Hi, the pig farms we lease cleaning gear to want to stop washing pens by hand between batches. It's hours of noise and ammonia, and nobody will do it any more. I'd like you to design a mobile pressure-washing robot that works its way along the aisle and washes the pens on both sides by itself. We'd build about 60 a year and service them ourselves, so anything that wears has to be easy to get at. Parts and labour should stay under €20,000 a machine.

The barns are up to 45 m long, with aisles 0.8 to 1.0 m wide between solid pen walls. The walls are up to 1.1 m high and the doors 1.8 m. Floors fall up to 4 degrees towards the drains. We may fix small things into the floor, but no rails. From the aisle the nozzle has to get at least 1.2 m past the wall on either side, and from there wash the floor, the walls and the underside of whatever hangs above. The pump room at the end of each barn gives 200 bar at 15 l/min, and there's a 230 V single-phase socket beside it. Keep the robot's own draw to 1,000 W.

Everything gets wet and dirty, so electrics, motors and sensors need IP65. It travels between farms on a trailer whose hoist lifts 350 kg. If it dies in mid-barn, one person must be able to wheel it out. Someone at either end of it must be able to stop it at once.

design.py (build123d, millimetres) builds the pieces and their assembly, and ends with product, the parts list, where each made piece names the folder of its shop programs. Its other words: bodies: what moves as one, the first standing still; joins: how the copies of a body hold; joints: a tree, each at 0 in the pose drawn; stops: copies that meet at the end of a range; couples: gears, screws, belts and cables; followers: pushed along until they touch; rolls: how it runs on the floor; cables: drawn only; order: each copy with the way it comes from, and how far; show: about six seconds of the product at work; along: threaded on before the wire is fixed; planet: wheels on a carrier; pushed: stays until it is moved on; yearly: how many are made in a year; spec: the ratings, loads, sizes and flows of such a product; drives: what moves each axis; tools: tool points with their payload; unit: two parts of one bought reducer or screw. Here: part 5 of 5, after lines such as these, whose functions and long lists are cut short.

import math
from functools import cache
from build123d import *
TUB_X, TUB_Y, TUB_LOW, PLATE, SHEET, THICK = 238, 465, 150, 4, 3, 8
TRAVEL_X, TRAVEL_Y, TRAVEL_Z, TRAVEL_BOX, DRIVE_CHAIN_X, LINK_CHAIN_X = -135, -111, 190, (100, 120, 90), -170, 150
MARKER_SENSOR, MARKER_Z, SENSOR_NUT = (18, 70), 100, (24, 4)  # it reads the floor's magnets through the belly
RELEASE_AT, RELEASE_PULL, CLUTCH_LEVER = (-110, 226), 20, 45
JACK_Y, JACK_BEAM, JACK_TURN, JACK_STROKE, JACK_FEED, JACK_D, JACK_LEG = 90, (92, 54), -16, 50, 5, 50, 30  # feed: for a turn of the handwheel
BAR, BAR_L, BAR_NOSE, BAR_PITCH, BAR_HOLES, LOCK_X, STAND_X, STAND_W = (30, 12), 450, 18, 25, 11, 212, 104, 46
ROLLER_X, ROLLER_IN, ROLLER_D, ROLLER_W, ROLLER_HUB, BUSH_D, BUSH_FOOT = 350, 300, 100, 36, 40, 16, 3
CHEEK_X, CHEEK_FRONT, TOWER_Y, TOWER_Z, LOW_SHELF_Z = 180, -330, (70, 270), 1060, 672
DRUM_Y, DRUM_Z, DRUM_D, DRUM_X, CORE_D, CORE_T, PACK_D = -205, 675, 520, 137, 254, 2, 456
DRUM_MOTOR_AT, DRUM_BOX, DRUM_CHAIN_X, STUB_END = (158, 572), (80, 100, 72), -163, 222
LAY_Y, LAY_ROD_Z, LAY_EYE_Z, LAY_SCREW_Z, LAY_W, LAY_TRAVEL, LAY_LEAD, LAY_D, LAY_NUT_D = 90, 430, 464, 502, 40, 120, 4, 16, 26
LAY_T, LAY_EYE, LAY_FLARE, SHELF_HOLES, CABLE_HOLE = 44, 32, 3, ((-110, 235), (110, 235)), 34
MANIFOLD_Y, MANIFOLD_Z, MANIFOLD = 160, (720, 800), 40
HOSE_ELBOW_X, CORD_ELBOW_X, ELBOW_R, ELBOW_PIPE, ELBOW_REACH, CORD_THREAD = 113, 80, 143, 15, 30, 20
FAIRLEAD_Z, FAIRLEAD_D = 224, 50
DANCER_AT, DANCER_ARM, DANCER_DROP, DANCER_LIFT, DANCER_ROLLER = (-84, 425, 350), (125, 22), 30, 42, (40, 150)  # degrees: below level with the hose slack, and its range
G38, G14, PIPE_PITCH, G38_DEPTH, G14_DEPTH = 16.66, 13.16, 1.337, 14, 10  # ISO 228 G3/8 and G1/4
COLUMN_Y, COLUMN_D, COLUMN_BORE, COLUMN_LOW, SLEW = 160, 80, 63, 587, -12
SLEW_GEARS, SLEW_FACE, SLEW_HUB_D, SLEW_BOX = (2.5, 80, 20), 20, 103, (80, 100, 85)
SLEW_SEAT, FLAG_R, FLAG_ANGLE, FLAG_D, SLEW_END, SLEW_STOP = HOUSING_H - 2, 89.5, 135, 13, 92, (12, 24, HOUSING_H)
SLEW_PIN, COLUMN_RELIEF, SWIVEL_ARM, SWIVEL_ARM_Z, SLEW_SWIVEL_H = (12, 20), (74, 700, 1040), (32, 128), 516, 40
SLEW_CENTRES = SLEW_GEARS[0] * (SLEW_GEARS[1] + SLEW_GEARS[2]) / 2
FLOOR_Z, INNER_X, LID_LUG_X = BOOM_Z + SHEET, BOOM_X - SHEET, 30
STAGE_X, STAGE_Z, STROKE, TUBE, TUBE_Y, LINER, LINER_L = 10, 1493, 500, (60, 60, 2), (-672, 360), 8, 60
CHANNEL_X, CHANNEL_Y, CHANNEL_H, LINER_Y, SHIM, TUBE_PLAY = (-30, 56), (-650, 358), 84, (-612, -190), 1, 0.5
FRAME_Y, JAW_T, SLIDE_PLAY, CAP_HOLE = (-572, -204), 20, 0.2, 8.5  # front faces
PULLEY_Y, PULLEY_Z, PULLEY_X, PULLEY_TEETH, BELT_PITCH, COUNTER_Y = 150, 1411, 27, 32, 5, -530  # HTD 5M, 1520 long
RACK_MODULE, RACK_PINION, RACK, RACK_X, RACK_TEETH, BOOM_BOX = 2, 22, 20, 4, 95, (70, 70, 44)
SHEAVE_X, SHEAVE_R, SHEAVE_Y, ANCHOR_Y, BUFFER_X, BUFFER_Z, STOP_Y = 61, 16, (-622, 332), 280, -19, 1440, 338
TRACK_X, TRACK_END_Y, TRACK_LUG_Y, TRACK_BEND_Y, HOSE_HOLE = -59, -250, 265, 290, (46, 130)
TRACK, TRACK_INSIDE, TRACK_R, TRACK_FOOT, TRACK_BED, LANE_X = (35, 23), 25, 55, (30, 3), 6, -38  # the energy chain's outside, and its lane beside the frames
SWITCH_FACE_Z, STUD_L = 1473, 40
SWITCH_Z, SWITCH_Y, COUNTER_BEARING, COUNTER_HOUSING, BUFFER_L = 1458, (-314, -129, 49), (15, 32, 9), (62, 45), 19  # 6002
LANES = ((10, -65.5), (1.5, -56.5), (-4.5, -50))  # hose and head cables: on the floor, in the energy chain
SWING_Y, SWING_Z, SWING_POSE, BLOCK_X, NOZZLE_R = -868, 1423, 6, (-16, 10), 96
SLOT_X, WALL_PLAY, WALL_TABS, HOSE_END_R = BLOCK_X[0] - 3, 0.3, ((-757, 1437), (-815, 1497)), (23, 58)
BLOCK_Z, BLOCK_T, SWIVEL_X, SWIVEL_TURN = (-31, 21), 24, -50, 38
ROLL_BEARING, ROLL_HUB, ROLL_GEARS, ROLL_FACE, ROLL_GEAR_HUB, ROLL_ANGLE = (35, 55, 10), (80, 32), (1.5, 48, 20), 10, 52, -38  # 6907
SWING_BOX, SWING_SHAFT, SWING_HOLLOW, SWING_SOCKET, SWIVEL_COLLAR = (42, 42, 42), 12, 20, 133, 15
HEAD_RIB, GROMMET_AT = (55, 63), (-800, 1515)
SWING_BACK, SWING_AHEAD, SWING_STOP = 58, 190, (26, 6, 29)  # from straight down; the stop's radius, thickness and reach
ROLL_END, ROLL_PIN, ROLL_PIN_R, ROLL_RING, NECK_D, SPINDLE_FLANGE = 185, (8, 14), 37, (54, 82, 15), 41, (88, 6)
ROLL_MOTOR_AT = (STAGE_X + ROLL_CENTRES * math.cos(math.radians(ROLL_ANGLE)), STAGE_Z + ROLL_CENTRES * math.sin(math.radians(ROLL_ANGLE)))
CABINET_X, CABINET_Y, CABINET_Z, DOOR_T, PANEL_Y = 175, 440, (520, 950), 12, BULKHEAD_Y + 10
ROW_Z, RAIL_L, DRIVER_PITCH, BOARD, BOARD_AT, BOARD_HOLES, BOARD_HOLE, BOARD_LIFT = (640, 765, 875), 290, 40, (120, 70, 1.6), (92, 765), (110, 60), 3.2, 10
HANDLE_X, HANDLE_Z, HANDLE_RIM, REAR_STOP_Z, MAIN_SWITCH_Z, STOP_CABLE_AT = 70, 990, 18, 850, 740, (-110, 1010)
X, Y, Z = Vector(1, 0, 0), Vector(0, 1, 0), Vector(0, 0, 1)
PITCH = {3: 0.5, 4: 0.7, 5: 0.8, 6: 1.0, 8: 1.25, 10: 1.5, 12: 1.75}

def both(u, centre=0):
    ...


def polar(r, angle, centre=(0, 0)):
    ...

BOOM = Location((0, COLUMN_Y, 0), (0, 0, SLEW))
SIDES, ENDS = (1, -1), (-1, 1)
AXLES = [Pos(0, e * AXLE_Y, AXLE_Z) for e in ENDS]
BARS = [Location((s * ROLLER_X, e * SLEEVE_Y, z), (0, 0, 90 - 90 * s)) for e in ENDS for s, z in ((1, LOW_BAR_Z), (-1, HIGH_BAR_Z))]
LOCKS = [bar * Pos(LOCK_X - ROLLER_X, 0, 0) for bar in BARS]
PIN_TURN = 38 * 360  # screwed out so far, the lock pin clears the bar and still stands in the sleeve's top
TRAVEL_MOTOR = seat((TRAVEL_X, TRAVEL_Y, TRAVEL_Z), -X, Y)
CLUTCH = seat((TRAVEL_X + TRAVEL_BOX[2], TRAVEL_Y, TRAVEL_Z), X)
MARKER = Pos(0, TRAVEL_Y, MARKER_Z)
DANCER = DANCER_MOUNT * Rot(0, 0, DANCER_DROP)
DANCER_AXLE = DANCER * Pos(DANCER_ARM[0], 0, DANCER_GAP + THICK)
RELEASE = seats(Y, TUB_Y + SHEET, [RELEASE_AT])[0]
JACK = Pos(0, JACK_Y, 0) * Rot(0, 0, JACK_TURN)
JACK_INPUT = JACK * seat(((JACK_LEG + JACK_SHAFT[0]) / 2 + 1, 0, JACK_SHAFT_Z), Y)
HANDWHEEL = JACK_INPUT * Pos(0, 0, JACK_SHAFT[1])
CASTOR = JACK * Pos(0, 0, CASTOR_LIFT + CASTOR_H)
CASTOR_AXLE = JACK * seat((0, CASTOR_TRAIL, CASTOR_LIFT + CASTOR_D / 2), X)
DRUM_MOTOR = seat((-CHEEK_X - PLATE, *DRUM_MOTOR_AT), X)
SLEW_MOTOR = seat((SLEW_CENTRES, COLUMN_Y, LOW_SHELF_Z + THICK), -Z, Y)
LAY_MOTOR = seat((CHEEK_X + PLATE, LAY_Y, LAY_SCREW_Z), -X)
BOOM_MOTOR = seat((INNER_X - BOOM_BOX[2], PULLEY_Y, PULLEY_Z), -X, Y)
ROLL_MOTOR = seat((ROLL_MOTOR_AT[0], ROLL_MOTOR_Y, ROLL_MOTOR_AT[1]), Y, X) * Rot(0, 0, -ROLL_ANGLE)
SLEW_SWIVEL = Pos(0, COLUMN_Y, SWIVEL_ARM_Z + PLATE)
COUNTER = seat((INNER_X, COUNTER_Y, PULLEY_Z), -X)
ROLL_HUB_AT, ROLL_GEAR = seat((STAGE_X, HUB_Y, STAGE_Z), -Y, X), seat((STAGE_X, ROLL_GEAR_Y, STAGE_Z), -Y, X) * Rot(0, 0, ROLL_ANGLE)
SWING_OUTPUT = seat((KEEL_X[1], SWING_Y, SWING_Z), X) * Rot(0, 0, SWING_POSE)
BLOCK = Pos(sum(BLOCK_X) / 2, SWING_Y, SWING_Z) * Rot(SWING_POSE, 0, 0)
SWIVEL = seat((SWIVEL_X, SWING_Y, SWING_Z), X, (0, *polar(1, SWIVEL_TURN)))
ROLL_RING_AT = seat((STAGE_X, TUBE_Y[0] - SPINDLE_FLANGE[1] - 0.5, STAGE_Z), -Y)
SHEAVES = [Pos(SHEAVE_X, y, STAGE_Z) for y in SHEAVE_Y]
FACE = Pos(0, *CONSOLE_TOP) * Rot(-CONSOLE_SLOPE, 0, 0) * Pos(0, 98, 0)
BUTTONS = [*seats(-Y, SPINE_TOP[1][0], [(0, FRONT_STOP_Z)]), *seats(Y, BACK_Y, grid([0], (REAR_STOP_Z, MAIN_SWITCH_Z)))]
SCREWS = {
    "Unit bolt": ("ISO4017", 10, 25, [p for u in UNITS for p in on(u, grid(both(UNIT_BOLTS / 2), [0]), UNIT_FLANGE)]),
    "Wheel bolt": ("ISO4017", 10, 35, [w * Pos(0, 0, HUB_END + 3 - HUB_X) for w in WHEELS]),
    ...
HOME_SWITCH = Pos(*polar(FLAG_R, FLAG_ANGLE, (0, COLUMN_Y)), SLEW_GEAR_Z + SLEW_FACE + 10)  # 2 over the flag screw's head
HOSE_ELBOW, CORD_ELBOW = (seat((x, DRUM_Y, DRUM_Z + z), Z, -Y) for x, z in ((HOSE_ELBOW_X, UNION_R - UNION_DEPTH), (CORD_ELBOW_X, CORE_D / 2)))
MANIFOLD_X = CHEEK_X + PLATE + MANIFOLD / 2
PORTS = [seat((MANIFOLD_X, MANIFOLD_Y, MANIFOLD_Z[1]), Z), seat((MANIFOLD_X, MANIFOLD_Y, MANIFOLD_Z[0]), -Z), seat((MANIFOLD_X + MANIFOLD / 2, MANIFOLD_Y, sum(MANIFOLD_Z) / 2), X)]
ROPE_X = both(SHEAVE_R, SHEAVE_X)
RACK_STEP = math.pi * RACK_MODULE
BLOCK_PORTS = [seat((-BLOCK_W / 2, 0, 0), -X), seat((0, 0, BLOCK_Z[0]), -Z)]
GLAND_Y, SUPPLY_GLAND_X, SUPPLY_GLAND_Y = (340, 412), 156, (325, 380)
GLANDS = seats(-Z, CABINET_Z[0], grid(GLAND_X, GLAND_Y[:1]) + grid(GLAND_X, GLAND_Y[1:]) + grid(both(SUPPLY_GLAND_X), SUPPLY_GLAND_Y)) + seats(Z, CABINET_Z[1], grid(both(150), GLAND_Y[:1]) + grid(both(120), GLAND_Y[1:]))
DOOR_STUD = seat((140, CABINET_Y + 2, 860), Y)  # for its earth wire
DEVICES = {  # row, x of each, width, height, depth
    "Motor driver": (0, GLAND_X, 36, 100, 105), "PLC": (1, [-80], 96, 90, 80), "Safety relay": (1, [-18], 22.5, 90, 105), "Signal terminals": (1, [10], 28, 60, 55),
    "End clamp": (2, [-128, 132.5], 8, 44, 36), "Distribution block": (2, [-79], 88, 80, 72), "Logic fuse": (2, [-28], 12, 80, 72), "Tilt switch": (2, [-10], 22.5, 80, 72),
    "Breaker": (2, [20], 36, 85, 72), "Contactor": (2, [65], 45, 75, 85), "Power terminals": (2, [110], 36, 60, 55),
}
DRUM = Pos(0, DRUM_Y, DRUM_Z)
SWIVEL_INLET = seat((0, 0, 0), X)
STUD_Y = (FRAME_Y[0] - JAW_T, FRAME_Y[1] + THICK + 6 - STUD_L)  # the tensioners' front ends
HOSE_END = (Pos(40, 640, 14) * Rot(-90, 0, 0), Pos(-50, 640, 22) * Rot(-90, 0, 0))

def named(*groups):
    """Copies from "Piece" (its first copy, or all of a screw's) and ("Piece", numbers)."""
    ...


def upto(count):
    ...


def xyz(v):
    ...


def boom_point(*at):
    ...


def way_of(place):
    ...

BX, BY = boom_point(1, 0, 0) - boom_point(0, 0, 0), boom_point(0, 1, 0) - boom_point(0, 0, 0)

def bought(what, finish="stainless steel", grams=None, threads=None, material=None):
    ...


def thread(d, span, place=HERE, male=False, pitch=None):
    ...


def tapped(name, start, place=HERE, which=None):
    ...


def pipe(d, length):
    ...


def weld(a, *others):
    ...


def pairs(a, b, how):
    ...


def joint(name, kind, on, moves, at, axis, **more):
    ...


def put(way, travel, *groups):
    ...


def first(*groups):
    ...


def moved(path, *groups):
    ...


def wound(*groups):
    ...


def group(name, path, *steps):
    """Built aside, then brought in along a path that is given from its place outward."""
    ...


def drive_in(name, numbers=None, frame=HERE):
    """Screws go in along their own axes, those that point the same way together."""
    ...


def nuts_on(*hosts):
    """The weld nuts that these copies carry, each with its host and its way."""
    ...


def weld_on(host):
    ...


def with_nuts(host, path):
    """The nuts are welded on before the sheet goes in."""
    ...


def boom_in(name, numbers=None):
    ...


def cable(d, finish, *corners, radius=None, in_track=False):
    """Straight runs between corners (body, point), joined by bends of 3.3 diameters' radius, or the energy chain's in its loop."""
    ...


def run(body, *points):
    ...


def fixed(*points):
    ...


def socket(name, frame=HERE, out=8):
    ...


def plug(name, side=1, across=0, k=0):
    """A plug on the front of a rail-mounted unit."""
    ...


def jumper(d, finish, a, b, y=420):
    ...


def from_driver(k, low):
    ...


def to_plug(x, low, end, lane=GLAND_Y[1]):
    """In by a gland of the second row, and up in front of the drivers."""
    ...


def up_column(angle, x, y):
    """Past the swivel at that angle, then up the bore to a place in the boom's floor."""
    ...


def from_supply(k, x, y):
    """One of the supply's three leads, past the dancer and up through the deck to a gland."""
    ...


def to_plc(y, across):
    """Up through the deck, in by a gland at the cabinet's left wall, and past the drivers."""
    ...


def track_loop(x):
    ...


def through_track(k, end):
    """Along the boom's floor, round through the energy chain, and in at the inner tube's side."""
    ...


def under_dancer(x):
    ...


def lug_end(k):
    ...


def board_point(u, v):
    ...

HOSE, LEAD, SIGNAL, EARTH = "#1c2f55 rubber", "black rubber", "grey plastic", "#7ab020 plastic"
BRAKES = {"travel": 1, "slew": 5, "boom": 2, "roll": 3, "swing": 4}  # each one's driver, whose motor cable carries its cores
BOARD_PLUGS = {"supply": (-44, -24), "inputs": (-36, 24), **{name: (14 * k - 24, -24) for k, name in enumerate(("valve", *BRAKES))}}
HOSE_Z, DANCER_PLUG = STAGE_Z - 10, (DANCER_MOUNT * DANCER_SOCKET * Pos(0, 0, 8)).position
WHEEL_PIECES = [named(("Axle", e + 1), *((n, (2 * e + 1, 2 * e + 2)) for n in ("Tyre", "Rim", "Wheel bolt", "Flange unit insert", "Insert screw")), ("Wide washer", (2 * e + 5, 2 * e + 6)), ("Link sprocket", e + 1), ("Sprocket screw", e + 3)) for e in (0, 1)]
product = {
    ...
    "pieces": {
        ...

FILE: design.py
        "Energy chain foot": bought("energy chain 18 x 25 inside, 23 x 35 outside, R55, with both end brackets", "black plastic", material="PA6-GF30"),
        "Sheave block": bought("through-deck wire rope block 32"), "Sheave": bought("through-deck wire rope block 32"),
        "Cabinet": bought("stainless enclosure IP66, 350 x 430 x 180", grams=5200, threads=tapped("Door screw", DOOR_T) + [thread(16, (0, -4), g, pitch=1.5) for g in GLANDS]),
        "Cabinet door": bought("stainless enclosure IP66, 350 x 430 x 180", grams=1900), "Gland": bought("GLAND M16", "grey plastic"),
        "Cord gland": bought("cable gland G3/8 with strain relief, 5 to 10, IP68", threads=pipe(G38, 8)),
        "Long rail": bought("DIN rail TH35, 290 long", "zinc steel", material="steel DC01"), "Short rail": bought("DIN rail TH35, 173 long", "zinc steel", material="steel DC01"),
        "Motor driver": bought("motor driver 24 V 25 A, fused, encoder input, CAN, rail clip", "#2a2d30 plastic", 250),
        "PLC": bought("PLC 24 V 6 W, CAN, 14 inputs, 2 analogue inputs, 10 outputs, rail clip", "#5a6672 plastic", 400),
        "Safety relay": bought("safety relay 24 V, two channels, rail clip", "#e0c000 plastic", 190),
        "Power supply": bought("potted fanless power supply 230 V to 24 V 42 A, 1000 W, IP67", "aluminium", 4000, tapped("Supply screw", PLATE)),
        "Distribution block": bought("fused distribution block 24 V 63 A, 8 ways with 0 V terminals, rail clip", "grey plastic", 260),
        "Logic fuse": bought("circuit breaker 24 V DC 2 A, rail clip", "white plastic", 70), "Tilt switch": bought("tilt switch 24 V, two axes, opens at 5 degrees, rail clip", "#3a3d40 plastic", 110),
        "Switch boot": bought("sealing boot for a 22 mm switch's contacts, IP67", "black rubber", material="rubber EPDM"),
        "Breaker": bought("circuit breaker with 30 mA residual-current trip, 230 V 10 A, rail clip", "white plastic", 220),
        "Contactor": bought("contactor 24 V coil, 50 A DC, rail clip", "#3a3d40 plastic", 380),
        "Power terminals": bought("terminal blocks 6 mm2 with earth, rail clip", "grey plastic", 120), "Signal terminals": bought("terminal blocks 1.5 mm2, rail clip", "grey plastic", 70),
        "End clamp": bought("end clamp for DIN rail", "grey plastic"), "Earth washer": bought("serrated lock washer DIN 6798 A 4.3"), "Earth lug": bought("earth ring terminal M4, 2.5 mm2", "tin", material="copper"),
        **{name: bought(f"rubber grommet {hole - 6} x {hole}, for a wall of {wall}", "black rubber", material="rubber EPDM")
           for name, hole, wall in (("Grommet", 13, PLATE), ("Shelf grommet", CABLE_HOLE, THICK), ("Bulkhead grommet", CABLE_HOLE, SHEET))},
        "Jaw washer": bought("thick washer DIN 7349 6.4 x 17 x 3"),
        "Board post": bought("hexagon spacer M3 x 10", "brass", threads=[thread(3, (0, -5), male=True), thread(3, (3, 10))], material="brass C360"),
        "Spine post": bought("hexagon spacer M5 x 40", threads=[thread(5, (0, -7), male=True), thread(5, (30.2, 40))]),
        "Stop switch": bought("emergency stop button 22 mm, 2 NC, IP69", "#f2d200 plastic", 60, [thread(22, (0, -16), male=True, pitch=1.5)]),
        "Stop button": bought("emergency stop button 22 mm, 2 NC, IP69", "#e01020 plastic", 20),
        "Main switch": bought("rotary main switch 22 mm, 2 poles, 230 V 16 A, IP66", "#f2d200 plastic", 70, [thread(22, (0, -16), male=True, pitch=1.5)]),
        "Main switch knob": bought("rotary main switch 22 mm, 2 poles, 230 V 16 A, IP66", "#e01020 plastic", 15),
        "Panel nut": bought("panel nut M22 x 1.5", "black plastic", threads=[thread(22, (0, 6), pitch=1.5)]),
        "Touch panel": bought("touch panel 6 inch, 24 V 5 W, IP66", "black plastic", 480), "Panel gasket": bought("the touch panel's EPDM foam gasket", "black rubber", material="foam"), "Handle": bought("bridge handle 140", "black plastic", 130, material="PA6-GF30"),
        "Shell pad": bought("self-adhesive rubber washer 20 x 4.5", "black rubber", material="rubber EPDM"), "Shell washer": bought("sealing washer M6", "black rubber", material="rubber EPDM"),
    },
    "bodies": {
        "chassis": named("Deck"),
        "front axle": WHEEL_PIECES[0] + named(("Axle key", (1, 2, 3))),
        "rear axle": WHEEL_PIECES[1] + named(("Axle key", (4, 5, 6, 7)), "Large sprocket", ("Sprocket screw", 1)),
        "travel output": named("Travel output", "Small sprocket", ("Sprocket screw", 5)),
        "release knob": named("Release knob"), "clutch lever": named("Clutch lever"),
        "handwheel": named("Jack shaft", "Handwheel", "Handwheel screw"), "jack leg": named("Jack leg"), "castor": named("Castor fork"), "transport wheel": named("Transport wheel"),
        "dancer": named("Dancer shaft", "Dancer arm", "Dancer arm screw", "Dancer axle"), "dancer roller": named("Dancer roller"),
        "slew swivel": named("Slew swivel rotor"), "roll stop ring": named("Roll stop ring"),
        "drum": named("Drum core", ("Drum flange", (1, 2)), ("Drum stub", (1, 2)), ("Flange unit insert", (5, 6)), ("Insert screw", (5, 6)), ("Axle key", 8), ("Large sprocket", 2), ("Sprocket screw", 2), "Twin hose",
                      "Drum swivel rotor", "Slip ring rotor", "Cord gland", "Stub elbow", "Union nut", "Hose elbow", "Cord elbow", "Cord elbow nut"),
        "drum output": named("Drum output", ("Small sprocket", 2), ("Sprocket screw", 6)),
        "hose guide": named("Lay slider", "Lead nut", "Lay nut screw"),
        "lead screw": named("Lead screw", "Lay output", "Lay hub screw"),
        "slew output": named("Slew output", "Slew pinion", ("Pinion bearing inner", (1, 2))),
        "boom": named("Column", "Saddle plate", ("Gusset", (1, 2)), ("Slew bearing inner", (1, 2)), "Column shim", "Column seal", "Slew gear", ("Slew pin", (1, 2)), "Flag screw", "Boom casing", "Boom end", ("Boom frame", (1, 2)), "Boom bolt",
                      "Mouth plate", "Mouth screw", "Boom lid", "Lid screw", "Lid top screw", "Floor screw", ("Jaw", (1, 2)), ("Jaw cap", (1, 2)), ("Jaw washer", upto(14)), "Jaw screw", "Mouth guard", "Guard screw", ("Buffer", (1, 2)), ("End switch", upto(3)), "Switch screw", "Chain bed", "Energy chain foot", "Track foot screw",
                      "Boom motor", "Boom motor screw", "Boom belt", "Counter housing", "Counter screw", ("Counter bearing outer", (1, 2)), "Pinion block", "Pinion block screw",
                      ("Rope tensioner", (1, 2)), ("Tensioner nut", (1, 2))) + [nut for nut, *_ in nuts_on("Boom casing")],
        "boom output": named("Boom output", "Boom pulley", "Shaft end washer", ("Shaft end screw", 1)),
        "countershaft": named("Countershaft", "Counter spacer", "Counter key", ("Counter bearing inner", (1, 2)), ("Boom pulley", 2), "Rack pinion", ("Shaft end washer", 2), ("Shaft end screw", 2)),
        "middle stage": named("Middle channel", "Window plug", ("Liner", upto(4)), ("Liner shim", upto(4)), "Liner screw", "Rack", "Rack screw", "Stage stop", "Stop screw", ("Sheave block", (1, 2)), "Sheave screw"),
        "front sheave": named("Sheave"), "rear sheave": named(("Sheave", 2)),

        "inner tube": named("Inner tube", "Rope anchor", "Track lug", ("Energy chain foot", 2), "Track lug screw", "In-line swivel", "In-line swivel screw", "Spindle", "Roll stop pin", "Roll gear", "Roll gear screw", ("Roll bearing inner", (1, 2))),
        "head": named("Keel", "Grommet", "Back plate", ("Roll stop pin", 2), ("Head rib", (1, 2)), "Swing stop", "Roll hub", ("Roll bearing outer", (1, 2)), "Ear bearing outer", "Hub screw", "Roll bracket", ("Roll post", (1, 2)), "Roll bracket screw", "Roll motor", "Roll motor screw",
                      "Swing motor", "Swing motor screw", "Nozzle swivel", "Hose end", "Splash wall", "Splash wall screw", "Gear cover", "Gear cover screw", "Motor cover", "Motor cover screw"),
        "roll output": named("Roll output", "Roll pinion", "Ear bearing inner"),
        "nozzle": named("Nozzle block", "Nozzle", "Nozzle swivel rotor", "Swing shaft", "Swing key", "Swing output", ("Shaft end washer", 3), ("Shaft end screw", 3)),
        **{f"guide {k}": named(*((n, k) for n in ("Guide bar", "Roller bush", "Roller bolt", "Wide washer", "Dome nut"))) for k in upto(4)},
        **{f"roller {k}": named(("Guide roller", k)) for k in upto(4)},
        **{f"pin {k}": named(("Lock pin", k)) for k in upto(4)},
    },
    "joins": [  # the welds are TIG, but the weld nuts', which are projection welds
        *weld(("Tub side", (1, 2)), "Deck", "Front apron", "Rear apron"), *weld("Deck", "Front apron", "Rear apron", "Right cheek", "Left cheek", "Bulkhead"),
        *weld("Right cheek", "Lower shelf", "Upper shelf", "Bulkhead", "Tie tube", "Shell bracket"), *weld("Left cheek", "Lower shelf", "Upper shelf", "Bulkhead", "Tie tube", ("Shell bracket", 2)),
        *weld("Bulkhead", "Lower shelf", "Upper shelf", "Handle bracket"), *weld(("Handle stay", (1, 2)), "Handle bracket", "Bulkhead"), *weld("Tie tube", ("Lifting eye", (1, 2))),
        *weld("Front apron", "Guide sleeve"), *weld("Rear apron", ("Guide sleeve", 3)), *weld(("Guide sleeve", (1, 2)), ("Sleeve stand", (1, 2))), *weld(("Guide sleeve", (3, 4)), ("Sleeve stand", (3, 4))),
        *pairs(("Guide sleeve", upto(4)), ("Lock pad", upto(4)), "weld"), *pairs(("Bar stop", upto(4)), ("Guide sleeve", upto(4)), "weld"),
        *weld("Tub side", ("Belly lug", (3, 4))), *weld(("Tub side", 2), ("Belly lug", (1, 2))),
        *weld("Jack beam", "Deck", ("Tub side", (1, 2))), *weld("Lower shelf", ("Slew stop", (1, 2))), *weld("Bulkhead", "Swivel arm"),
        *weld("Dancer bracket", "Rear apron", ("Dancer stop", (1, 2))), *weld("Keel", "Swing stop"), *weld("Spindle", "Roll stop pin"), *weld("Back plate", ("Roll stop pin", 2)),
        *([host, nut, "weld"] for nut, host, _ in nuts_on()),
        *weld("Drum core", ("Drum flange", (1, 2))), *pairs(("Drum flange", (1, 2)), ("Drum stub", (1, 2)), "weld"), *pairs("Twin hose", "Drum core", "linked"),
        *weld("Column", "Saddle plate", ("Gusset", (1, 2))), *weld("Saddle plate", ("Gusset", (1, 2))), *weld("Boom casing", "Boom end", ("Boom frame", (1, 2))),
        *weld("Inner tube", "Spindle", "Rope anchor", "Track lug"), *weld("Keel", "Back plate"), *weld(("Head rib", (1, 2)), "Keel", "Back plate"), *weld("Nozzle block", "Swing shaft"),
        *pairs("Lead nut", "Lay slider", "press"), *pairs("Switch boot", "Main switch", "press"), *pairs("Column seal", "Column", "press"),  # the V-ring is stretched on
        *pairs("Union nut", "Hose elbow", "crimp"),  # by its cutting ring
        # The outer rings are pressed in. The inner rings slide on, and are clamped endwise; the slew pinion's, and the column's, of which the lower finds its own height, get a medium retaining compound.
        *([f"{name} bearing inner-{k}", shaft, "glue"] for name, shaft in (("Slew", "Column-1"), ("Pinion", "Slew pinion-1")) for k in (1, 2)),
        *pairs("Ear bearing outer", "Roll hub", "press"),
        *(j for name, housing in (("Slew", None), ("Counter", "Counter housing"), ("Roll", "Roll hub"), ("Pinion", "Pinion housing")) for k in (1, 2)
          for j in pairs((f"{name} bearing outer", k), housing or ("Bearing housing", k), "press")),
        *([pin, host, "press"] for pin in named(("Slew pin", (1, 2))) for host in named("Slew gear", "Column")),
        *pairs("Console tongue", "Console", "glue"), *pairs("Window plug", "Middle channel", "glue"),
        *pairs("Right shell foot", "Right shell", "glue"), *pairs("Left shell foot", "Left shell", "glue"), *pairs(("Shell pad", (1, 2)), ("Shell bracket", (1, 2)), "glue"),
        *([f"{name}-{k}", ("Long rail-1", "Short rail-1", "Long rail-2")[row], "clamp"] for name, (row, xs, *_) in DEVICES.items() for k in upto(len(xs))),
    ],
    "joints": [
        joint("travel", "hinge", "chassis", "rear axle", AXLES[1].position, X),
        joint("front axle", "hinge", "chassis", "front axle", AXLES[0].position, X),
        joint("travel output", "hinge", "chassis", "travel output", TRAVEL_MOTOR.position, X),
        joint("drive release", "slide", "chassis", "release knob", RELEASE.position, Y, range=[0, RELEASE_PULL], holds_by=["Release body-1", "Release knob-1"]),
        joint("clutch lever", "hinge", "chassis", "clutch lever", CLUTCH.position, -X),
        joint("jack", "slide", "chassis", "jack leg", JACK.position, -Z, range=[0, JACK_STROKE], holds_by=["Jack housing-1", "Jack leg-1"]),
        joint("handwheel", "hinge", "chassis", "handwheel", JACK_INPUT.position, way_of(JACK_INPUT)),
        joint("castor", "hinge", "jack leg", "castor", CASTOR.position, Z),
        joint("transport wheel", "hinge", "castor", "transport wheel", CASTOR_AXLE.position, way_of(CASTOR_AXLE)),
        joint("slew", "hinge", "chassis", "boom", (0, COLUMN_Y, TOWER_Z), Z, range=list(both(SLEW_END, -SLEW))),
        joint("slew swivel", "hinge", "chassis", "slew swivel", SLEW_SWIVEL.position, Z),
        joint("slew output", "hinge", "chassis", "slew output", SLEW_MOTOR.position, Z),
        joint("telescope", "slide", "boom", "middle stage", boom_point(STAGE_X, FRAME_Y[0], STAGE_Z), -BY, range=[0, STROKE]),
        joint("second stage", "slide", "middle stage", "inner tube", boom_point(STAGE_X, LINER_Y[0], STAGE_Z), -BY, range=[0, STROKE]),
        joint("countershaft", "hinge", "boom", "countershaft", (BOOM * COUNTER).position, BX),
        joint("boom output", "hinge", "boom", "boom output", (BOOM * BOOM_MOTOR).position, BX),
        *(joint(name, "hinge", "middle stage", name, (BOOM * p).position, Z) for name, p in zip(("front sheave", "rear sheave"), SHEAVES)),
        joint("head roll", "hinge", "inner tube", "head", (BOOM * ROLL_HUB_AT).position, -BY, range=list(both(ROLL_END))),
        joint("roll stop ring", "hinge", "inner tube", "roll stop ring", (BOOM * ROLL_RING_AT).position, -BY, range=list(both(ROLL_END / 2))),
        joint("roll output", "hinge", "head", "roll output", (BOOM * ROLL_MOTOR).position, -BY),
        joint("nozzle swing", "hinge", "head", "nozzle", (BOOM * SWING_OUTPUT).position, -BX, range=[SWING_POSE - SWING_BACK, SWING_POSE + SWING_AHEAD]),
        joint("hose drum", "hinge", "chassis", "drum", DRUM.position, X),
        joint("drum output", "hinge", "chassis", "drum output", DRUM_MOTOR.position, X),
        joint("hose guide", "slide", "chassis", "hose guide", (0, LAY_Y, LAY_ROD_Z), X, range=[-LAY_TRAVEL, LAY_TRAVEL]),
        joint("lead screw", "hinge", "chassis", "lead screw", LAY_MOTOR.position, X),
        joint("dancer", "hinge", "chassis", "dancer", DANCER.position, -X, range=[0, DANCER_LIFT], holds_by="load"),
        joint("dancer roller", "hinge", "dancer", "dancer roller", DANCER_AXLE.position, X),
        *(j for k, (bar, lock) in enumerate(zip(BARS, LOCKS), 1) for j in (
            joint(f"pin {k}", "screw", "chassis", f"pin {k}", lock.position, Z, pitch=PITCH[6], range=[0, PIN_TURN], comes_out=True),
            joint(f"guide {k}", "slide", "chassis", f"guide {k}", lock.position, Plane(bar).x_dir, range=[ROLLER_IN - ROLLER_X, ROLLER_IN - ROLLER_X + BAR_PITCH * (BAR_HOLES - 1)],
                  comes_out=True, after={f"pin {k}": PIN_TURN}, holds_by=[f"Lock pin-{k}", f"Guide bar-{k}"]),
            joint(f"roller {k}", "hinge", f"guide {k}", f"roller {k}", bar.position, Z))),
    ],
    "stops": [{"joint": "telescope", "at": at, "between": ["Stage stop-1", f"Buffer-{k}"]} for k, at in ((1, 0), (2, STROKE))]
             + [{"joint": f"guide {k}", "at": ROLLER_IN - ROLLER_X, "between": [f"Guide bar-{k}", f"Bar stop-{k}"]} for k in upto(4)]
             + [{"joint": "slew", "at": at, "between": ["Flag screw-1", f"Slew stop-{k}"]} for k, at in enumerate(both(SLEW_END, -SLEW), 1)]
             + [{"joint": "dancer", "at": at, "between": ["Dancer arm-1", f"Dancer stop-{k}"]} for k, at in enumerate((0, DANCER_LIFT), 1)]
             + [{"joint": "head roll", "at": at, "between": ["Roll stop ring-1", "Roll stop pin-1"]} for at in both(ROLL_END)]
             + [{"joint": "nozzle swing", "at": SWING_POSE + at, "between": ["Nozzle block-1", "Swing stop-1"]} for at in (-SWING_BACK, SWING_AHEAD)],
    "followers": [{"joint": "roll stop ring", "between": ["Roll stop ring-1", "Roll stop pin-2"], "pushed": True}],
    "couples": [
        {"follows": "travel output", "drive": "travel", "between": ["Small sprocket-1", "Large sprocket-1"], "belt": "Drive chain-1"},
        {"follows": "front axle", "drive": "travel", "between": ["Link sprocket-1", "Link sprocket-2"], "belt": "Link chain-1"},
        {"follows": "clutch lever", "drive": "drive release", "ratio": math.degrees(1 / CLUTCH_LEVER), "cable": True},
        {"follows": "handwheel", "drive": "jack", "ratio": 360 / JACK_FEED, "between": ["Jack shaft-1", "Jack leg-1"], "unit": True},
        {"follows": "slew swivel", "drive": "slew", "ratio": 1, "cable": True},
        {"follows": "drum output", "drive": "hose drum", "between": ["Small sprocket-2", "Large sprocket-2"], "belt": "Drum chain-1"},
        {"follows": "lead screw", "drive": "hose guide", "ratio": -360 / LAY_LEAD, "between": ["Lead screw-1", "Lead nut-1"], "unit": True},
        {"follows": "slew output", "drive": "slew", "ratio": -SLEW_GEARS[1] / SLEW_GEARS[2], "between": ["Slew pinion-1", "Slew gear-1"]},
        {"follows": "countershaft", "drive": "telescope", "ratio": 360 / RACK_STEP / RACK_PINION, "between": ["Rack pinion-1", "Rack-1"]},
        {"follows": "boom output", "drive": "countershaft", "between": ["Boom pulley-1", "Boom pulley-2"], "belt": "Boom belt-1"},
        {"follows": "second stage", "drive": "telescope", "ratio": 1, "cable": True},
        {"follows": "roll output", "drive": "head roll", "ratio": ROLL_GEARS[1] / ROLL_GEARS[2], "between": ["Roll pinion-1", "Roll gear-1"], "planet": True},
    ],
    "rolls": {"along": [0, -1, 0], "wheels": [[("front axle", "travel")[k > 2], f"Tyre-{k}"] for k in upto(4)], "driven_by": "travel"},
    "drives": [{"joint": j, "by": [f"{m} motor-1", f"{m} output-1"], "rated": rated, "peak": peak, "speed": speed, "brake": brake} for j, m, rated, peak, speed, brake in (
        ("travel", "Travel", 80, 160, 95, True), ("slew", "Slew", 200, 300, 15, True), ("telescope", "Boom", 400, 700, 85, True), ("head roll", "Roll", 11, 18, 60, True),
        ("nozzle swing", "Swing", 8.5, 13, 90, True), ("hose drum", "Drum", 34, 42, 150, False), ("hose guide", "Lay", 500, 900, 10, False))],
    "tools": [{"on": "Nozzle-1", "at": xyz((BOOM * BLOCK * Pos(0, 0, -NOZZLE_R)).position), "payload_kg": 5}],  # the jet's reaction at 200 bar and 15 l/min
    # Mains, 230 V 10 A: plug with its trip, twin hose, slip ring, power terminals, main switch, power terminals, breaker, power supply. The supply lies outside the cabinet, which sheds the other 45 W at 20 K.
    # Earth: from the power terminals to the mounting plate and cabinet, to the door, the frame and the supply. The cord passes the drum unbroken; the slip ring's earth way is bonded to its rotor.
    # Logic rail, 24 V from the supply through the 2 A logic fuse: PLC, touch panel, safety relay, the marker and dancer sensors (each on its own cable to the PLC), and through the signal terminals the home, end and pressure switches (PLC inputs).
    # Drive rail, 24 V 40 A from the supply in 10 mm2, through the contactor to the distribution block; from there each driver and the interface board has its own fused two-core lead:
    # 4 mm2 and 25 A for travel, 1.5 mm2 and 15 A for drum, telescope and slew, 0.5 mm2 and 5 A for the rest. Either stop button or the tilt switch opens the safety relay, which drops the contactor.
    # Drivers 1 to 7, on the PLC's bus, each with one cable for motor, encoder and brake: drum 8 A, travel 14 A (25 peak), telescope 6 A, head roll 1.2 A, nozzle swing 1.8 A, slew 7 A, hose guide 1.5 A.
    # The PLC stops slew and telescope while the carriage travels, so the drive rail never carries more than 32 A for longer than a start, which the drivers' limits hold to 35 A.
    # Interface board: six PLC outputs switch the water valve (0.75 A) and the brakes of travel (0.6 A), slew (0.45 A), telescope (0.35 A), head roll (0.2 A) and nozzle swing (0.25 A).
    # Slew, head roll, nozzle swing, drum and hose guide know their places from absolute encoders; the telescope homes on its end switches; travel is set right at a floor magnet at every pen.
    # The dancer's angle sets the drum's speed, whatever the layer. Near its upper stop (taut hose), or with two turns left by the drum's encoder, the PLC stops travel; at its lower stop (slack) the drum pays out no more.
    "cables": [
        # water
        cable(17, HOSE, *fixed((5, DRUM_Y, DRUM_Z - PACK_D / 2 - 7), (5, 30, LAY_EYE_Z)), *run("hose guide", (5, LAY_Y, LAY_EYE_Z)), *fixed((5, 140, LAY_EYE_Z)), *under_dancer(5),
              *fixed((5, 420, FAIRLEAD_Z), (5, 580, FAIRLEAD_Z), (40, 570, 14), HOSE_END[0].position - Y * 12)),
        cable(17, HOSE, *run("drum", (HOSE_ELBOW_X, DRUM_Y - ELBOW_REACH, DRUM_Z + ELBOW_R), (HOSE_ELBOW_X, DRUM_Y - ELBOW_REACH - 30, DRUM_Z + ELBOW_R))),
        cable(13, HOSE, *fixed((STUB_END + 40, DRUM_Y, DRUM_Z + 34), (STUB_END + 40, DRUM_Y, 965), (MANIFOLD_X, MANIFOLD_Y, 965), (MANIFOLD_X, MANIFOLD_Y, MANIFOLD_Z[1] + 100))),
        cable(10, HOSE, *fixed((MANIFOLD_X, MANIFOLD_Y, MANIFOLD_Z[0] - 80), (MANIFOLD_X, MANIFOLD_Y, SLEW_SWIVEL.position.Z + 24), SLEW_SWIVEL.position + (23, 0, 24))),
        cable(10, HOSE, ("slew swivel", SLEW_SWIVEL.position + Z * (SLEW_SWIVEL_H + 17)), *run("boom", (0, 0, 800), (LANES[0][0], 14, 1100)), *through_track(0, (STAGE_X, HOSE_Z)), *run("inner tube", (STAGE_X, 35, HOSE_Z)), in_track=True),
        cable(10, HOSE, *run("inner tube", (STAGE_X, -35, HOSE_Z), (STAGE_X, -560, HOSE_Z), (STAGE_X, -640, STAGE_Z - 6)), *run("head", (STAGE_X, -781, STAGE_Z - 6), (SWIVEL_X, -781, STAGE_Z - 4), (SWIVEL_X, *polar(HOSE_END_R[1], SWIVEL_TURN, (SWING_Y, SWING_Z)))), radius=30),
        # the clutch's Bowden cable
        cable(5, "black plastic", ("release knob", RELEASE.position - Y * 48), *fixed((RELEASE_AT[0], 385, RELEASE_AT[1]), (-40, 290, 235), (-40, 180, 235), (-40, TRAVEL_Y + 40, TRAVEL_Z + CLUTCH_LEVER)),
              ("clutch lever", CLUTCH.position + (5, 6, CLUTCH_LEVER))),
        # the ropes that double the stroke: 1.5 stainless, 7 x 49
        cable(1.5, "stainless steel", *run("boom", (ROPE_X[1], STUD_Y[0], STAGE_Z)), *run("middle stage", *((x, SHEAVE_Y[0] - SHEAVE_R, STAGE_Z) for x in ROPE_X[::-1])), *run("inner tube", (ROPE_X[0], ANCHOR_Y - 23, STAGE_Z)), radius=SHEAVE_R),
        cable(1.5, "stainless steel", *run("boom", (ROPE_X[1], STUD_Y[1] + STUD_L, STAGE_Z)), *run("middle stage", *((x, SHEAVE_Y[1] + SHEAVE_R, STAGE_Z) for x in ROPE_X[::-1])), *run("inner tube", (ROPE_X[0], ANCHOR_Y + 23, STAGE_Z)), radius=SHEAVE_R),
        *(cable(TRACK[1], "black plastic", *track_loop(x), in_track=True) for x in both((TRACK[0] - TRACK[1]) / 2, TRACK_X)),
        # mains
        cable(9, LEAD, *fixed((-9, DRUM_Y, DRUM_Z - PACK_D / 2 - 3), (-9, 30, LAY_EYE_Z)), *run("hose guide", (-9, LAY_Y, LAY_EYE_Z)), *fixed((-9, 140, LAY_EYE_Z)), *under_dancer(-9),
              *fixed((-9, 420, FAIRLEAD_Z), (-9, 580, FAIRLEAD_Z), (-50, 570, 22), HOSE_END[1].position - Y * 15), radius=56),
        cable(9, LEAD, *run("drum", (12 - STUB_END, DRUM_Y, DRUM_Z), (CORD_ELBOW_X, DRUM_Y, DRUM_Z), CORD_ELBOW.position)),
        cable(9, LEAD, *run("drum", (CORD_ELBOW_X, DRUM_Y - ELBOW_REACH, DRUM_Z + ELBOW_R), (CORD_ELBOW_X, DRUM_Y - ELBOW_REACH - 30, DRUM_Z + ELBOW_R))),
        cable(9, LEAD, *fixed((-STUB_END - 40, DRUM_Y, DRUM_Z + 42), (-STUB_END - 40, DRUM_Y, 770), (-262, -60, 770), (-262, -60, 455), (-262, 175, 455), (-143, 175, 452), (-143, 320, 452)), *to_plug(-120, 452, plug("Power terminals", -1, 8), 432)),
        cable(9, LEAD, *fixed(plug("Power terminals", 1, 10), (120, GLAND_Y[1], plug("Power terminals")[2]), (120, GLAND_Y[1], 1025), (98, 482, 1025), (98, 482, MAIN_SWITCH_Z), (10.5, 482, MAIN_SWITCH_Z))),
        jumper(5, LEAD, plug("Power terminals", 1, -10), plug("Breaker", 1, -9)),
        cable(8, LEAD, *from_supply(0, 0, GLAND_Y[1]), *fixed((0, GLAND_Y[1], 790), (20, GLAND_Y[1], plug("Breaker", -1)[2]), plug("Breaker", -1))),
        # earth
        jumper(4, EARTH, plug("Power terminals", -1, -10), tuple(lug_end(0)), 370),
        cable(4, EARTH, *fixed(plug("Power terminals", -1, -3), (107, 400, plug("Power terminals", -1)[2]), (140, 400, DOOR_STUD.position.Z), DOOR_STUD.position)),
        cable(5, EARTH, *fixed(plug("Power terminals", -1, 15), (125, 380, plug("Power terminals", -1)[2]), (40, GLAND_Y[1], 760), (40, GLAND_Y[1], 476), lug_end(1) + Z * 40, lug_end(1))),
        # 24 V and control, in the cabinet
        cable(8, "red plastic", *from_supply(1, SUPPLY_GLAND_X, SUPPLY_GLAND_Y[1]), *fixed((SUPPLY_GLAND_X, SUPPLY_GLAND_Y[1], 820), (SUPPLY_GLAND_X, 415, 880), (SUPPLY_GLAND_X, 415, plug("Contactor")[2]), (75, 415, plug("Contactor")[2]), plug("Contactor", 1, 10))),
        cable(8, "blue plastic", *from_supply(2, SUPPLY_GLAND_X, SUPPLY_GLAND_Y[0]), *fixed((SUPPLY_GLAND_X, SUPPLY_GLAND_Y[0], 640), (SUPPLY_GLAND_X, 400, 720), (-45, 400, plug("Distribution block")[2]), plug("Distribution block", 1, 34))),
        jumper(8, "red plastic", plug("Contactor", -1, 8), plug("Distribution block", 1, -30), 426),
        *(jumper(d, LEAD, plug("Distribution block", -1, 11 * k - 38), plug("Motor driver", 1, 6, k), 424) for k, d in enumerate((7, 9, 7, 5, 5, 7, 5))),
        jumper(5, LEAD, plug("Distribution block", -1, 39), board_point(*BOARD_PLUGS["supply"]), 410), jumper(4, "red plastic", plug("Contactor", 1, -10), plug("Logic fuse"), 400),
        jumper(4, "red plastic", plug("Logic fuse", -1), plug("PLC", 1, -30), 400), jumper(4, "blue plastic", plug("Distribution block", 1, 10), plug("PLC", 1, -40), 390),
        jumper(4, SIGNAL, plug("Tilt switch", -1), plug("Safety relay"), 412),
        jumper(4, SIGNAL, plug("PLC", 1, 20), plug("Safety relay", 1, -5), 405), jumper(4, SIGNAL, plug("Safety relay", 1, 5), plug("Contactor", -1, -16), 408),
        jumper(4, SIGNAL, plug("PLC", -1, 20), plug("Signal terminals", -1, -6), 405), jumper(4, SIGNAL, plug("PLC", 1, 35), board_point(*BOARD_PLUGS["inputs"]), 432),
        jumper(4, SIGNAL, plug("PLC", -1, -30), plug("Motor driver", -1, -10, 0), 432), *(jumper(4, SIGNAL, plug("Motor driver", -1, 6, k), plug("Motor driver", -1, -2, k + 1), 405) for k in range(6)),
        *(jumper(4, LEAD, board_point(*BOARD_PLUGS[name]), plug("Motor driver", 1, -10, k), 436) for name, k in BRAKES.items()),
        # motors
        cable(8, LEAD, *from_driver(0, 466), *fixed((-120, 230, 472), (-220, 230, 472), (-220, 230, socket("Drum").Z), socket("Drum"))),
        cable(10, LEAD, *from_driver(1, 470), *fixed((-112, 345, 380), (-112, 345, socket("Travel").Z), socket("Travel") + Y * 60, socket("Travel"))),
        cable(7, LEAD, *from_driver(2, 470), *up_column(215, -6, -12), *run("boom", (-6, -12, FLOOR_Z + 18), (-6, 60, FLOOR_Z + 18), (-16, 315, PULLEY_Z)), ("boom", socket("Boom", BOOM))),
        cable(5, LEAD, *from_driver(3, 476), *up_column(150, LANES[1][0], 14), *through_track(1, (STAGE_X + 5, STAGE_Z + 7)), *run("inner tube", (STAGE_X + 5, -640, STAGE_Z + 7)),
              *run("head", (STAGE_X + 5, -768, STAGE_Z + 7), (12, *GROMMET_AT), (40, *GROMMET_AT), (ROLL_MOTOR_AT[0], socket("Roll").Y, GROMMET_AT[1])), ("head", socket("Roll", BOOM)), radius=15, in_track=True),
        cable(5, LEAD, *from_driver(4, 476), *up_column(180, LANES[2][0], 14), *through_track(2, (STAGE_X - 5, STAGE_Z + 7)), *run("inner tube", (STAGE_X - 5, -640, STAGE_Z + 7)),
              *run("head", (STAGE_X - 5, -778, STAGE_Z + 7), (-43, -778, 1505), *((-43, SWING_Y + SWING_SOCKET, z) for z in (1505, SWING_Z))), ("head", socket("Swing", BOOM)), in_track=True),
        cable(8, LEAD, *from_driver(5, 466), *fixed((110, 235, 466), (110, 235, 1000), (SLEW_CENTRES, COLUMN_Y, 1000), socket("Slew"))),
        cable(6, LEAD, *from_driver(6, 472), *fixed((125, 205, 505), (socket("Lay").X, 205, LAY_SCREW_Z), socket("Lay"))),
        # valve, sensors, stop buttons and panel
        cable(5, SIGNAL, *fixed(MARKER.position + Z * MARKER_SENSOR[1], (0, TRAVEL_Y, 300), (-135, 0, 300), (-135, SUPPLY_GLAND_Y[0], 300)), *to_plc(SUPPLY_GLAND_Y[0], -40)),
        cable(5, SIGNAL, *fixed(DANCER_PLUG, DANCER_PLUG - Y * 24, (-135, SUPPLY_GLAND_Y[1] - 10, 380)), *to_plc(SUPPLY_GLAND_Y[1], -18)),
        cable(6, LEAD, *fixed((MANIFOLD_X + 66, MANIFOLD_Y, 680), (295, MANIFOLD_Y, 680), (295, 232, 680), (295, 232, 560), (146, 232, 560), (146, 232, 440), (146, 300, 440)), *to_plug(80, 440, board_point(*BOARD_PLUGS["valve"]))),
        cable(5, SIGNAL, *fixed((MANIFOLD_X + 70, MANIFOLD_Y, 760), (310, MANIFOLD_Y, 760), (310, 220, 760), (310, 220, 548), (136, 220, 548), (136, 220, 455), (136, 300, 455)), *to_plug(120, 455, plug("Signal terminals", 1, 6), 425)),
        cable(5, SIGNAL, *fixed(HOME_SWITCH.position + Z * 60, HOME_SWITCH.position + Z * 90, (-110, 235, HOME_SWITCH.position.Z + 90), (-100, 235, 440), (-98, 300, 440)), *to_plug(-80, 440, plug("Signal terminals", 1, -6))),
        cable(5, SIGNAL, *to_plug(-40, 455, plug("Signal terminals", -1, 6))[::-1], *up_column(-35, 10, -14), *run("boom", (10, -14, FLOOR_Z + 9), (72, 49, FLOOR_Z + 9), (72, SWITCH_Y[2], SWITCH_Z - 7))),
        cable(4, SIGNAL, *run("boom", (78, SWITCH_Y[2] - 14, SWITCH_Z), (78, SWITCH_Y[1] + 14, SWITCH_Z))),
        cable(4, SIGNAL, *run("boom", (72, SWITCH_Y[1], SWITCH_Z - 7), (72, SWITCH_Y[1], 1405), (52, -170, 1405), (52, -270, 1405), (72, SWITCH_Y[0], 1405), (72, SWITCH_Y[0], SWITCH_Z - 7))),
        cable(5, SIGNAL, *fixed(plug("Safety relay", -1, 5), (-13, 425, plug("Safety relay", -1)[2]), (-120, GLAND_Y[1], 860), (-120, GLAND_Y[1], 1010), (-110, 300, 1010), (-110, 20, 1005),
                                (-40, -200, 990), (0, -430, 895), (0, -475, 800), *((BUTTONS[0] * Pos(0, 0, z)).position for z in (-65, -42)))),
        cable(5, SIGNAL, *fixed(plug("Safety relay", -1, -5), (-23, 412, plug("Safety relay", -1)[2]), (-150, 412, 740), (-150, GLAND_Y[0], 860), (-150, GLAND_Y[0], 1025), (-98, 482, 1025), (-98, 482, REAR_STOP_Z), (-10.5, 482, REAR_STOP_Z))),
        cable(6, SIGNAL, *fixed(plug("PLC", 1, -10), (-90, 420, plug("PLC")[2]), (150, 420, 810), (150, GLAND_Y[0], 880), (150, GLAND_Y[0], 1065), *((FACE * Pos(0, 0, z)).position for z in (-90, -40)))),
    ],
    "order": [
        *first("Deck"), *weld_on("Deck"), *with_nuts("Tub side", [-Z * 30]), *with_nuts(("Tub side", 2), [-Z * 30]), *put(-Y, 30, "Front apron"),
        *group("rear apron", [Y * 120], first("Rear apron"), weld_on("Rear apron"), put(-Y, 10, "Dancer bracket"), put(X, 15, ("Dancer stop", (1, 2)))), *put(-Z, 10, ("Belly lug", upto(4))), *with_nuts("Jack beam", [-Z * 320]),
        *(s for e, k in ((-1, 0), (1, 2)) for s in group(f"sleeves {k}", [Y * 40 * e], first(("Guide sleeve", k + 1)), put(-Z, 10, ("Lock pad", k + 1)), put(Z, 22, ("Bar stop", k + 1)), put(Z, 20, ("Sleeve stand", (k + 1, k + 2))),
                                                         group(f"upper sleeve {k}", [Z * 20], first(("Guide sleeve", k + 2)), put(-Z, 10, ("Lock pad", k + 2)), put(Z, 22, ("Bar stop", k + 2))))),
        *with_nuts("Right cheek", [Z * 30]), *with_nuts("Left cheek", [Z * 30]), *put(Y, 220, "Lower shelf", "Upper shelf"), *put(-Z, 30, ("Slew stop", (1, 2))), *with_nuts("Bulkhead", [Y * 30]), *put(Z, 20, "Swivel arm"),
        *with_nuts("Handle bracket", [Y * 30]), *put(-X, 20, "Handle stay"), *put(X, 20, ("Handle stay", 2)), *with_nuts("Shell bracket", [Y * 60]), *with_nuts(("Shell bracket", 2), [Y * 60]), *put(Z, 50, "Tie tube"), *put(Z, 20, ("Lifting eye", (1, 2))),
        *put(Z, 15, ("Shelf grommet", (1, 2))), *put(Y, 10, "Bulkhead grommet"), *(s for piece in ("Earth washer", "Earth lug") for s in put(Z, 10, (piece, 2))), *drive_in("Earth screw", [2]),
        *moved([-X * 18, -Z * 320], "Dancer sensor", "Dancer shaft"), *drive_in("Dancer screw"),
        *group("dancer", [X * 15, -Z * 320], first("Dancer arm"), put(X, 12, "Dancer axle", "Dancer roller")), *drive_in("Dancer arm screw"),
        *moved([-X * 30, -Z * 320], "Power supply"), *drive_in("Supply screw"), *put(Y, 55, "Release body", "Release knob"), *put(-Y, 50, "Release nut"),
        *moved([-way_of(JACK_INPUT) * 130, -Z * 320], "Jack housing", "Jack leg", "Jack shaft", "Castor fork", "Transport wheel"), *drive_in("Jack screw"),
        *group("front axle", [-Z * 150], first("Axle"), put(Z, 10, ("Axle key", 3)), put(X, 220, "Link sprocket"), drive_in("Sprocket screw", [3])),
        *group("travel drive", [-Z * 200], first("Motor tray"), weld_on("Motor tray"), put(Z, 20, "Travel motor", "Travel output", "Clutch lever"), drive_in("Travel motor screw"), put(-X, 40, "Small sprocket"), drive_in("Sprocket screw", [5]),
               group("marker", [Z * 35], first("Marker sensor"), put(-Z, 36, ("Sensor nut", 2))), put(-Z, 30, "Sensor nut")),
        *drive_in("Tray screw"), *group("rear axle", [-Z * 150], first(("Axle", 2)), put(Z, 10, ("Axle key", (6, 7))), put(-X, 220, "Large sprocket"), put(X, 220, ("Link sprocket", 2)), drive_in("Sprocket screw", (1, 4))),
        *(s for k, side in enumerate(SIDES, 1) for s in moved([-X * 30 * side, Z * 30, -Y * 90, -Z * 150], ("Nut plate", k))),
        *(s for k in upto(4) for s in put(X * SIDES[1 - k % 2], 110, ("Flange unit", k), ("Flange unit insert", k))), *drive_in("Unit bolt", upto(8)), *drive_in("Insert screw", upto(4)),
        *wound("Drive chain", "Link chain"), *moved([Y * 8.5, Z * 40, Y * 60], "Fairlead"), *drive_in("Fairlead screw"),
        *put(X, 30, "Right skirt"), *put(-X, 30, "Left skirt"), *drive_in("Side skirt screw"),
        *group("hose guide", [-Y * 500], first("Lay slider"), put(X, 220, "Lay rod"), put(X, 220, "Lead screw", "Lead nut"), drive_in("Lay nut screw")), *drive_in("Lay rod screw"),
        *put(-X, 40, "Lay bush"), *drive_in("Lay bush screw"), *put(X, 40, "Lay motor", "Lay output"), *(s for k, p in enumerate(SCREWS["Lay motor screw"][3], 1) for s in moved([-X * 14, Z * (p.position.Z - LAY_SCREW_Z), -Y * 200], ("Lay motor screw", k))),
        *drive_in("Lay hub screw"),
        *put(-X, 50, "Drum motor", "Drum output"), *drive_in("Drum motor screw"), *put(X, 40, ("Small sprocket", 2)), *drive_in("Sprocket screw", [6]),
        *group("water group", [X * 20], first("Manifold"), put(Z, 20, "Filter"), put(-Z, 20, "Water valve"), put(X, 20, "Pressure switch")), *drive_in("Manifold screw"),
        *(s for k, way in ((1, Z), (2, -Z)) for s in group(f"housing {k}", [way * (12, 46)[k - 1], -Y * 200], first(("Bearing housing", k)), put(way, 30, ("Slew bearing inner", k), ("Slew bearing outer", k)))),
        *moved([-Z * 60, -Y * 300], ("Housing screw", upto(4))), *drive_in("Housing screw", range(5, 9)),
        *group("slew pinion", [-Z * 10, -Y * 250], first("Pinion housing"), *(put(way, 15, ("Pinion bearing inner", k), ("Pinion bearing outer", k)) for k, way in ((1, Z), (2, -Z))), put(-Z, 45, "Slew pinion")),
        *moved([Z * 52, -Y * 330], "Slew motor", "Slew output"), *moved([-Z * 85, -Y * 330], "Slew motor screw"), *put(Z, 50, "Home switch"),
        *put(Z, 15, ("Spine post", (1, 2))), *put(Z, 10, "Column shim"), *put(Z, 10, "Seal plate"), *drive_in("Seal plate screw"),
        *group("drum", [-Y * 500], first("Drum core"), *(group(f"drum end {k}", [X * 50 * s], first(("Drum flange", k)), put(-X * s, 100, ("Drum stub", k)),
                     put(X, 12, "Cord gland") if s < 0 else put(-X, 15, "Stub elbow")) for k, s in enumerate(SIDES, 1)),
               put(Z, 10, ("Axle key", 8)), put(-X, 90, ("Large sprocket", 2)), drive_in("Sprocket screw", [2]), put(Z, 20, "Cord elbow"),
               moved([-Z * 42, X * 150], "Cord elbow nut"), moved([Z * 12, X * 120], "Union nut"), put(Z, 70, "Hose elbow")),
        *put(X, 50, ("Flange unit", 5), ("Flange unit insert", 5)), *put(-X, 50, ("Flange unit", 6), ("Flange unit insert", 6)), *drive_in("Unit bolt", range(9, 13)), *drive_in("Insert screw", (5, 6)),
        *put(X, 30, "Drum swivel", "Drum swivel rotor"), *put(-X, 30, "Slip ring", "Slip ring rotor"), *drive_in("Torque arm screw"), *wound("Drum chain", "Twin hose"),
        *put(-Y, 80, "End skirt"), *put(Y, 80, ("End skirt", 2)), *with_nuts("Cover bracket", [Z * 15]), *with_nuts(("Cover bracket", 2), [Z * 15]), *drive_in("End skirt screw"),
        *put(Z, 10, ("Axle key", (1, 2, 4, 5))), *(s for k in upto(4) for s in put(X * SIDES[1 - k % 2], 110, ("Tyre", k), ("Rim", k))),
        *put(X, 10, ("Wide washer", (5, 7))), *put(-X, 10, ("Wide washer", (6, 8))), *drive_in("Wheel bolt"),
        *group("column", [Z * 600], first("Column"), put(Z, 20, "Saddle plate"), put(-Z, 20, ("Gusset", (1, 2))), put(-Z, 540, "Column seal")),
        *group("spine", [Z * 5, -Y * 250], first("Spine"), put(way_of(BUTTONS[0]), 50, "Stop switch", "Stop button"), put(-way_of(BUTTONS[0]), 45, "Panel nut")), *drive_in("Spine screw"), *drive_in("Cover screw", (1, 2)),
        *group("slew gear", [-Z * 54, Y * 400], first("Slew gear"), boom_in("Flag screw")),
        *(s for k, side in enumerate(SIDES, 1) for s in moved([BX * 24 * side, Y * 300], ("Slew pin", k))),
        *moved([Z * 7, Y * 300], "Slew swivel", "Slew swivel rotor"), *drive_in("Slew swivel screw"),
        *group("cabinet", [Y * 260], first("Cabinet"), put(-Z, 12, ("Gland", upto(18))), put(Z, 12, ("Gland", range(19, 23))),
               group("panel", [Y * 170], first("Mounting plate"), put(Y, 10, ("Long rail", (1, 2)), "Short rail"), drive_in("DIN rail screw"), put(Y, 10, ("Board post", upto(4))), put(Y, 10, "Interface board"), drive_in("Board screw"),
                     put(Y, 10, "Earth washer"), put(Y, 10, "Earth lug"), drive_in("Earth screw", [1]),
                     *(put(-X, x + RAIL_L / 2 + w, (name, k)) for x, name, k, w in sorted(((x, name, k, w) for name, (_, xs, w, *_) in DEVICES.items() for k, x in enumerate(xs, 1)), reverse=True)))),
        *drive_in("Cabinet screw"), *put(Y, 20, "Cabinet door"), *drive_in("Door screw"),

        *group("rear cover", [Y * 100], first("Rear cover"), put(Y, 50, ("Stop switch", 2), ("Stop button", 2)), put(Y, 50, "Main switch", "Main switch knob"), put(-Y, 45, ("Panel nut", (2, 3))), put(-Y, 40, "Switch boot")),
        *drive_in("Cover screw", (3, 4)), *put(Y, 15, "Handle"), *drive_in("Handle screw"), *put(Y, 10, ("Shell pad", (1, 2))),
        *group("console", [Z * 100], first("Console"), put(-Z, 60, "Console tongue")), *put(way_of(FACE), 40, "Panel gasket"), *put(way_of(FACE), 40, "Touch panel"), *drive_in("Touch panel screw"),
        *group("right shell", [Z * 62, X * 300], first("Right shell"), put(Y - Z, 20, "Right shell foot")), *group("left shell", [Z * 62, -X * 300], first("Left shell"), put(Y - Z, 20, "Left shell foot")),
        *put(Y, 10, ("Shell washer", (1, 2))), *drive_in("Shell screw"),
        *group("casing", [Z * 20], first("Boom casing"), weld_on("Boom casing"), put(Z, 130, ("Boom frame", (1, 2))), put(BY, 15, "Boom end")), *boom_in("Boom bolt"),
        *put(-Z, 10, "Mouth plate"), *boom_in("Mouth screw"), *boom_in("Floor screw"), *put(-BY, 10, "Buffer"), *put(BY, 10, ("Buffer", 2)),
        *moved([Z * 12, -BY * 950], "Chain bed"), *put(Z, 120, "Energy chain foot"), *boom_in("Track foot screw"),
        *put(Z, 140, ("Jaw", (1, 2))), *put(Z, 110, ("Jaw cap", (1, 2))), *put(-BY, 10, ("Jaw washer", upto(12))), *boom_in("Jaw screw"),
        *moved([-BX * 12, Z * 40], ("End switch", upto(3))), *boom_in("Switch screw"),
        *group("countershaft", [Z * 120], first("Counter housing"), put(BX, 20, "Counter bearing inner", "Counter bearing outer"), put(-BX, 35, "Counter spacer"), put(-BX, 15, ("Counter bearing inner", 2), ("Counter bearing outer", 2)),
               put(BX, 125, "Countershaft"), put(Z, 10, "Counter key"), put(-BX, 50, ("Boom pulley", 2))), *boom_in("Counter screw"),
        # The endless belt drops into the open jaws, and goes over the pulleys' flanges with the motor slid forward; the motor is then drawn back and screwed tight.
        *group("boom drive", [Z * 120], first("Boom motor", "Boom output"), put(-BX, 30, "Boom pulley"), put(-BX, 10, "Shaft end washer"), boom_in("Shaft end screw", [1])), *wound("Boom belt"), *boom_in("Boom motor screw"),
        *group("middle stage", [-BY * 1000], first("Middle channel"), put(-BX, 90, "Window plug"), put(-BX, 90, ("Liner shim", upto(4))), put(-BX, 90, ("Liner", upto(4))), boom_in("Liner screw"),
               put(-Z, 10, "Rack"), moved([Z * 16, -BX * 60], "Rack screw")),
        *moved([-BX * 45, Z * 120], "Stage stop"), *moved([Z * 16, -BX * 35, Z * 120], "Stop screw"), *moved([-BX * 49, Z * 150], "Rack pinion"),
        *moved([-BX * 30, Z * 150], "Pinion block"), *moved([BY * 20, -BX * 25, Z * 170], ("Jaw washer", (13, 14))), *moved([BY * 72, -BX * 25, Z * 170], "Pinion block screw"),
        *moved([-BX * 20, Z * 150], ("Shaft end washer", 2)), *boom_in("Shaft end screw", [2]),
        *moved([BX * 13.5, Z * 80], ("Sheave block", 2), ("Sheave", 2)), *put(-BY, 70, "Mouth guard"), *boom_in("Guard screw"),
        *group("inner tube", [-BY * 1050], first("Inner tube"), put(-BY, 15, "Spindle"), put(-BY, 15, "Roll stop pin"), put(BX, 10, "Rope anchor"), put(-BX, 10, "Track lug"),
               put(-Z, 30, ("Energy chain foot", 2)), boom_in("Track lug screw"), put(BY, 400, "In-line swivel"), boom_in("In-line swivel screw")),
        *moved([BX * 13.5, -BY * 6, Z * 80], "Sheave block", "Sheave"), *boom_in("Sheave screw"),
        *moved([BY * 50, Z * 100], ("Rope tensioner", (1, 2))), *moved([BY * 16, Z * 80], "Tensioner nut"), *moved([-BY * 45, Z * 80], ("Tensioner nut", 2)), *put(-BY, 80, "Roll stop ring"),
        *group("head", [-BY * 90], first("Keel"), put(BY, 10, "Back plate"), put(BY, 10, ("Roll stop pin", 2)), put(-BX, 10, ("Head rib", (1, 2)), "Swing stop"), put(BX, 10, "Grommet"),
               group("hub", [-BY * 4, BX * 90], first("Roll hub"), put(BY, 15, "Roll bearing inner", "Roll bearing outer"), put(-BY, 15, ("Roll bearing inner", 2), ("Roll bearing outer", 2)),
                     put(-BY, 10, "Ear bearing inner", "Ear bearing outer")),
               boom_in("Hub screw"), put(-BX, 90, "Roll gear"), put(-BY, 16, ("Roll post", (1, 2))),
               group("roll drive", [-BY * 24, BX * 50], first("Roll bracket"), put(-BY, 35, "Roll motor", "Roll output"), boom_in("Roll motor screw"), put(BY, 30, "Roll pinion")), boom_in("Roll bracket screw"),
               put(BX, 50, "Swing motor", "Swing output"), boom_in("Swing motor screw"),
               group("nozzle", [-BX * 70], first("Nozzle block"), put(BX, 10, "Swing shaft"), put(Plane(BOOM * SWING_OUTPUT).x_dir, 10, "Swing key"),
                     put(way_of(BOOM * BLOCK * BLOCK_PORTS[1]), 12, "Nozzle"), put(-BX, 12, "Nozzle swivel", "Nozzle swivel rotor")),
               put(BX, 10, ("Shaft end washer", 3)), boom_in("Shaft end screw", [3]),
               put(-BX, 110, "Splash wall"), boom_in("Splash wall screw"), put(way_of(BOOM * SWIVEL * SWIVEL_INLET), 12, "Hose end")),
        *boom_in("Roll gear screw"), *put(BX, 60, "Gear cover"), *boom_in("Gear cover screw"), *put(-BX, 110, "Motor cover"), *boom_in("Motor cover screw"),
        *put(Z, 110, "Boom lid"), *boom_in("Lid screw"), *boom_in("Lid top screw"),
        *(s for k, bar in enumerate(BARS, 1) for s in group(f"guide {k}", [Plane(bar).x_dir * BAR_L], first(("Guide bar", k)), drive_in("Roller bolt", [k]),
                                                            *(put(Z, 70, (n, k)) for n in ("Roller bush", "Guide roller", "Wide washer", "Dome nut")))),
        *put(-Z, 60, "Belly plate"), *drive_in("Belly screw"), *put(way_of(HANDWHEEL), 25, "Handwheel"), *drive_in("Handwheel screw"),
        *moved([Z * 42, -Y * 80], ("Lock pin", (1, 2))), *moved([Z * 42, X * 30, Y * 80], ("Lock pin", (3, 4))), *put(Y, 20, "Hose coupling", "Mains plug"),
    ],
    "show": [
        {"move": {"travel": 120, "hose drum": 100, "hose guide": 70, "dancer": 24}, "seconds": 1.2},
        {"move": {"slew": 90 - SLEW, "telescope": STROKE}, "seconds": 1.6},
        {"move": {"nozzle swing": 80, "head roll": 45}, "seconds": 0.8},
        {"move": {"nozzle swing": -48, "head roll": -45, "telescope": 250}, "seconds": 1.0},
        {"move": {"nozzle swing": 80, "head roll": 0, "travel": 220, "hose drum": 185, "hose guide": -60, "dancer": 16}, "seconds": 1.0},
        {"move": {"nozzle swing": 0, "telescope": 0, "slew": 0}, "seconds": 1.4},
    ],
    "spec": {
        "size": [None, None, 1590], "grams": 270000,
        "volts": 230, "watts": 1000, "ip": 65,  # the IP number is that of cabinet, motors, sensors and buttons; the covers only shed water
        "loads": [{"on": "Nozzle-1", "newtons": 50, "way": [0, 0, 1]}, {"in": "Nozzle block-1", "bar": 200}, {"in": "Manifold-1", "bar": 200},
                  {"on": "Handle-1", "newtons": 250, "way": [0, 0, -1]}, {"on": "Lifting eye-1", "newtons": 2700, "way": [0, 0, 1]}],
        "flows": [{"of": "water", "bar": 200, "in": xyz((PORTS[0] * Pos(0, 0, 98)).position), "out": xyz((PORTS[1] * Pos(0, 0, 78)).position), "bore": 7},
                  {"of": "water", "bar": 200, "in": xyz((BOOM * SWIVEL * Pos(HOSE_END_R[1] - 2, 0, 0)).position), "out": xyz((BOOM * BLOCK * Pos(0, 0, 1 - NOZZLE_R)).position), "bore": 1.2}],
    },
}
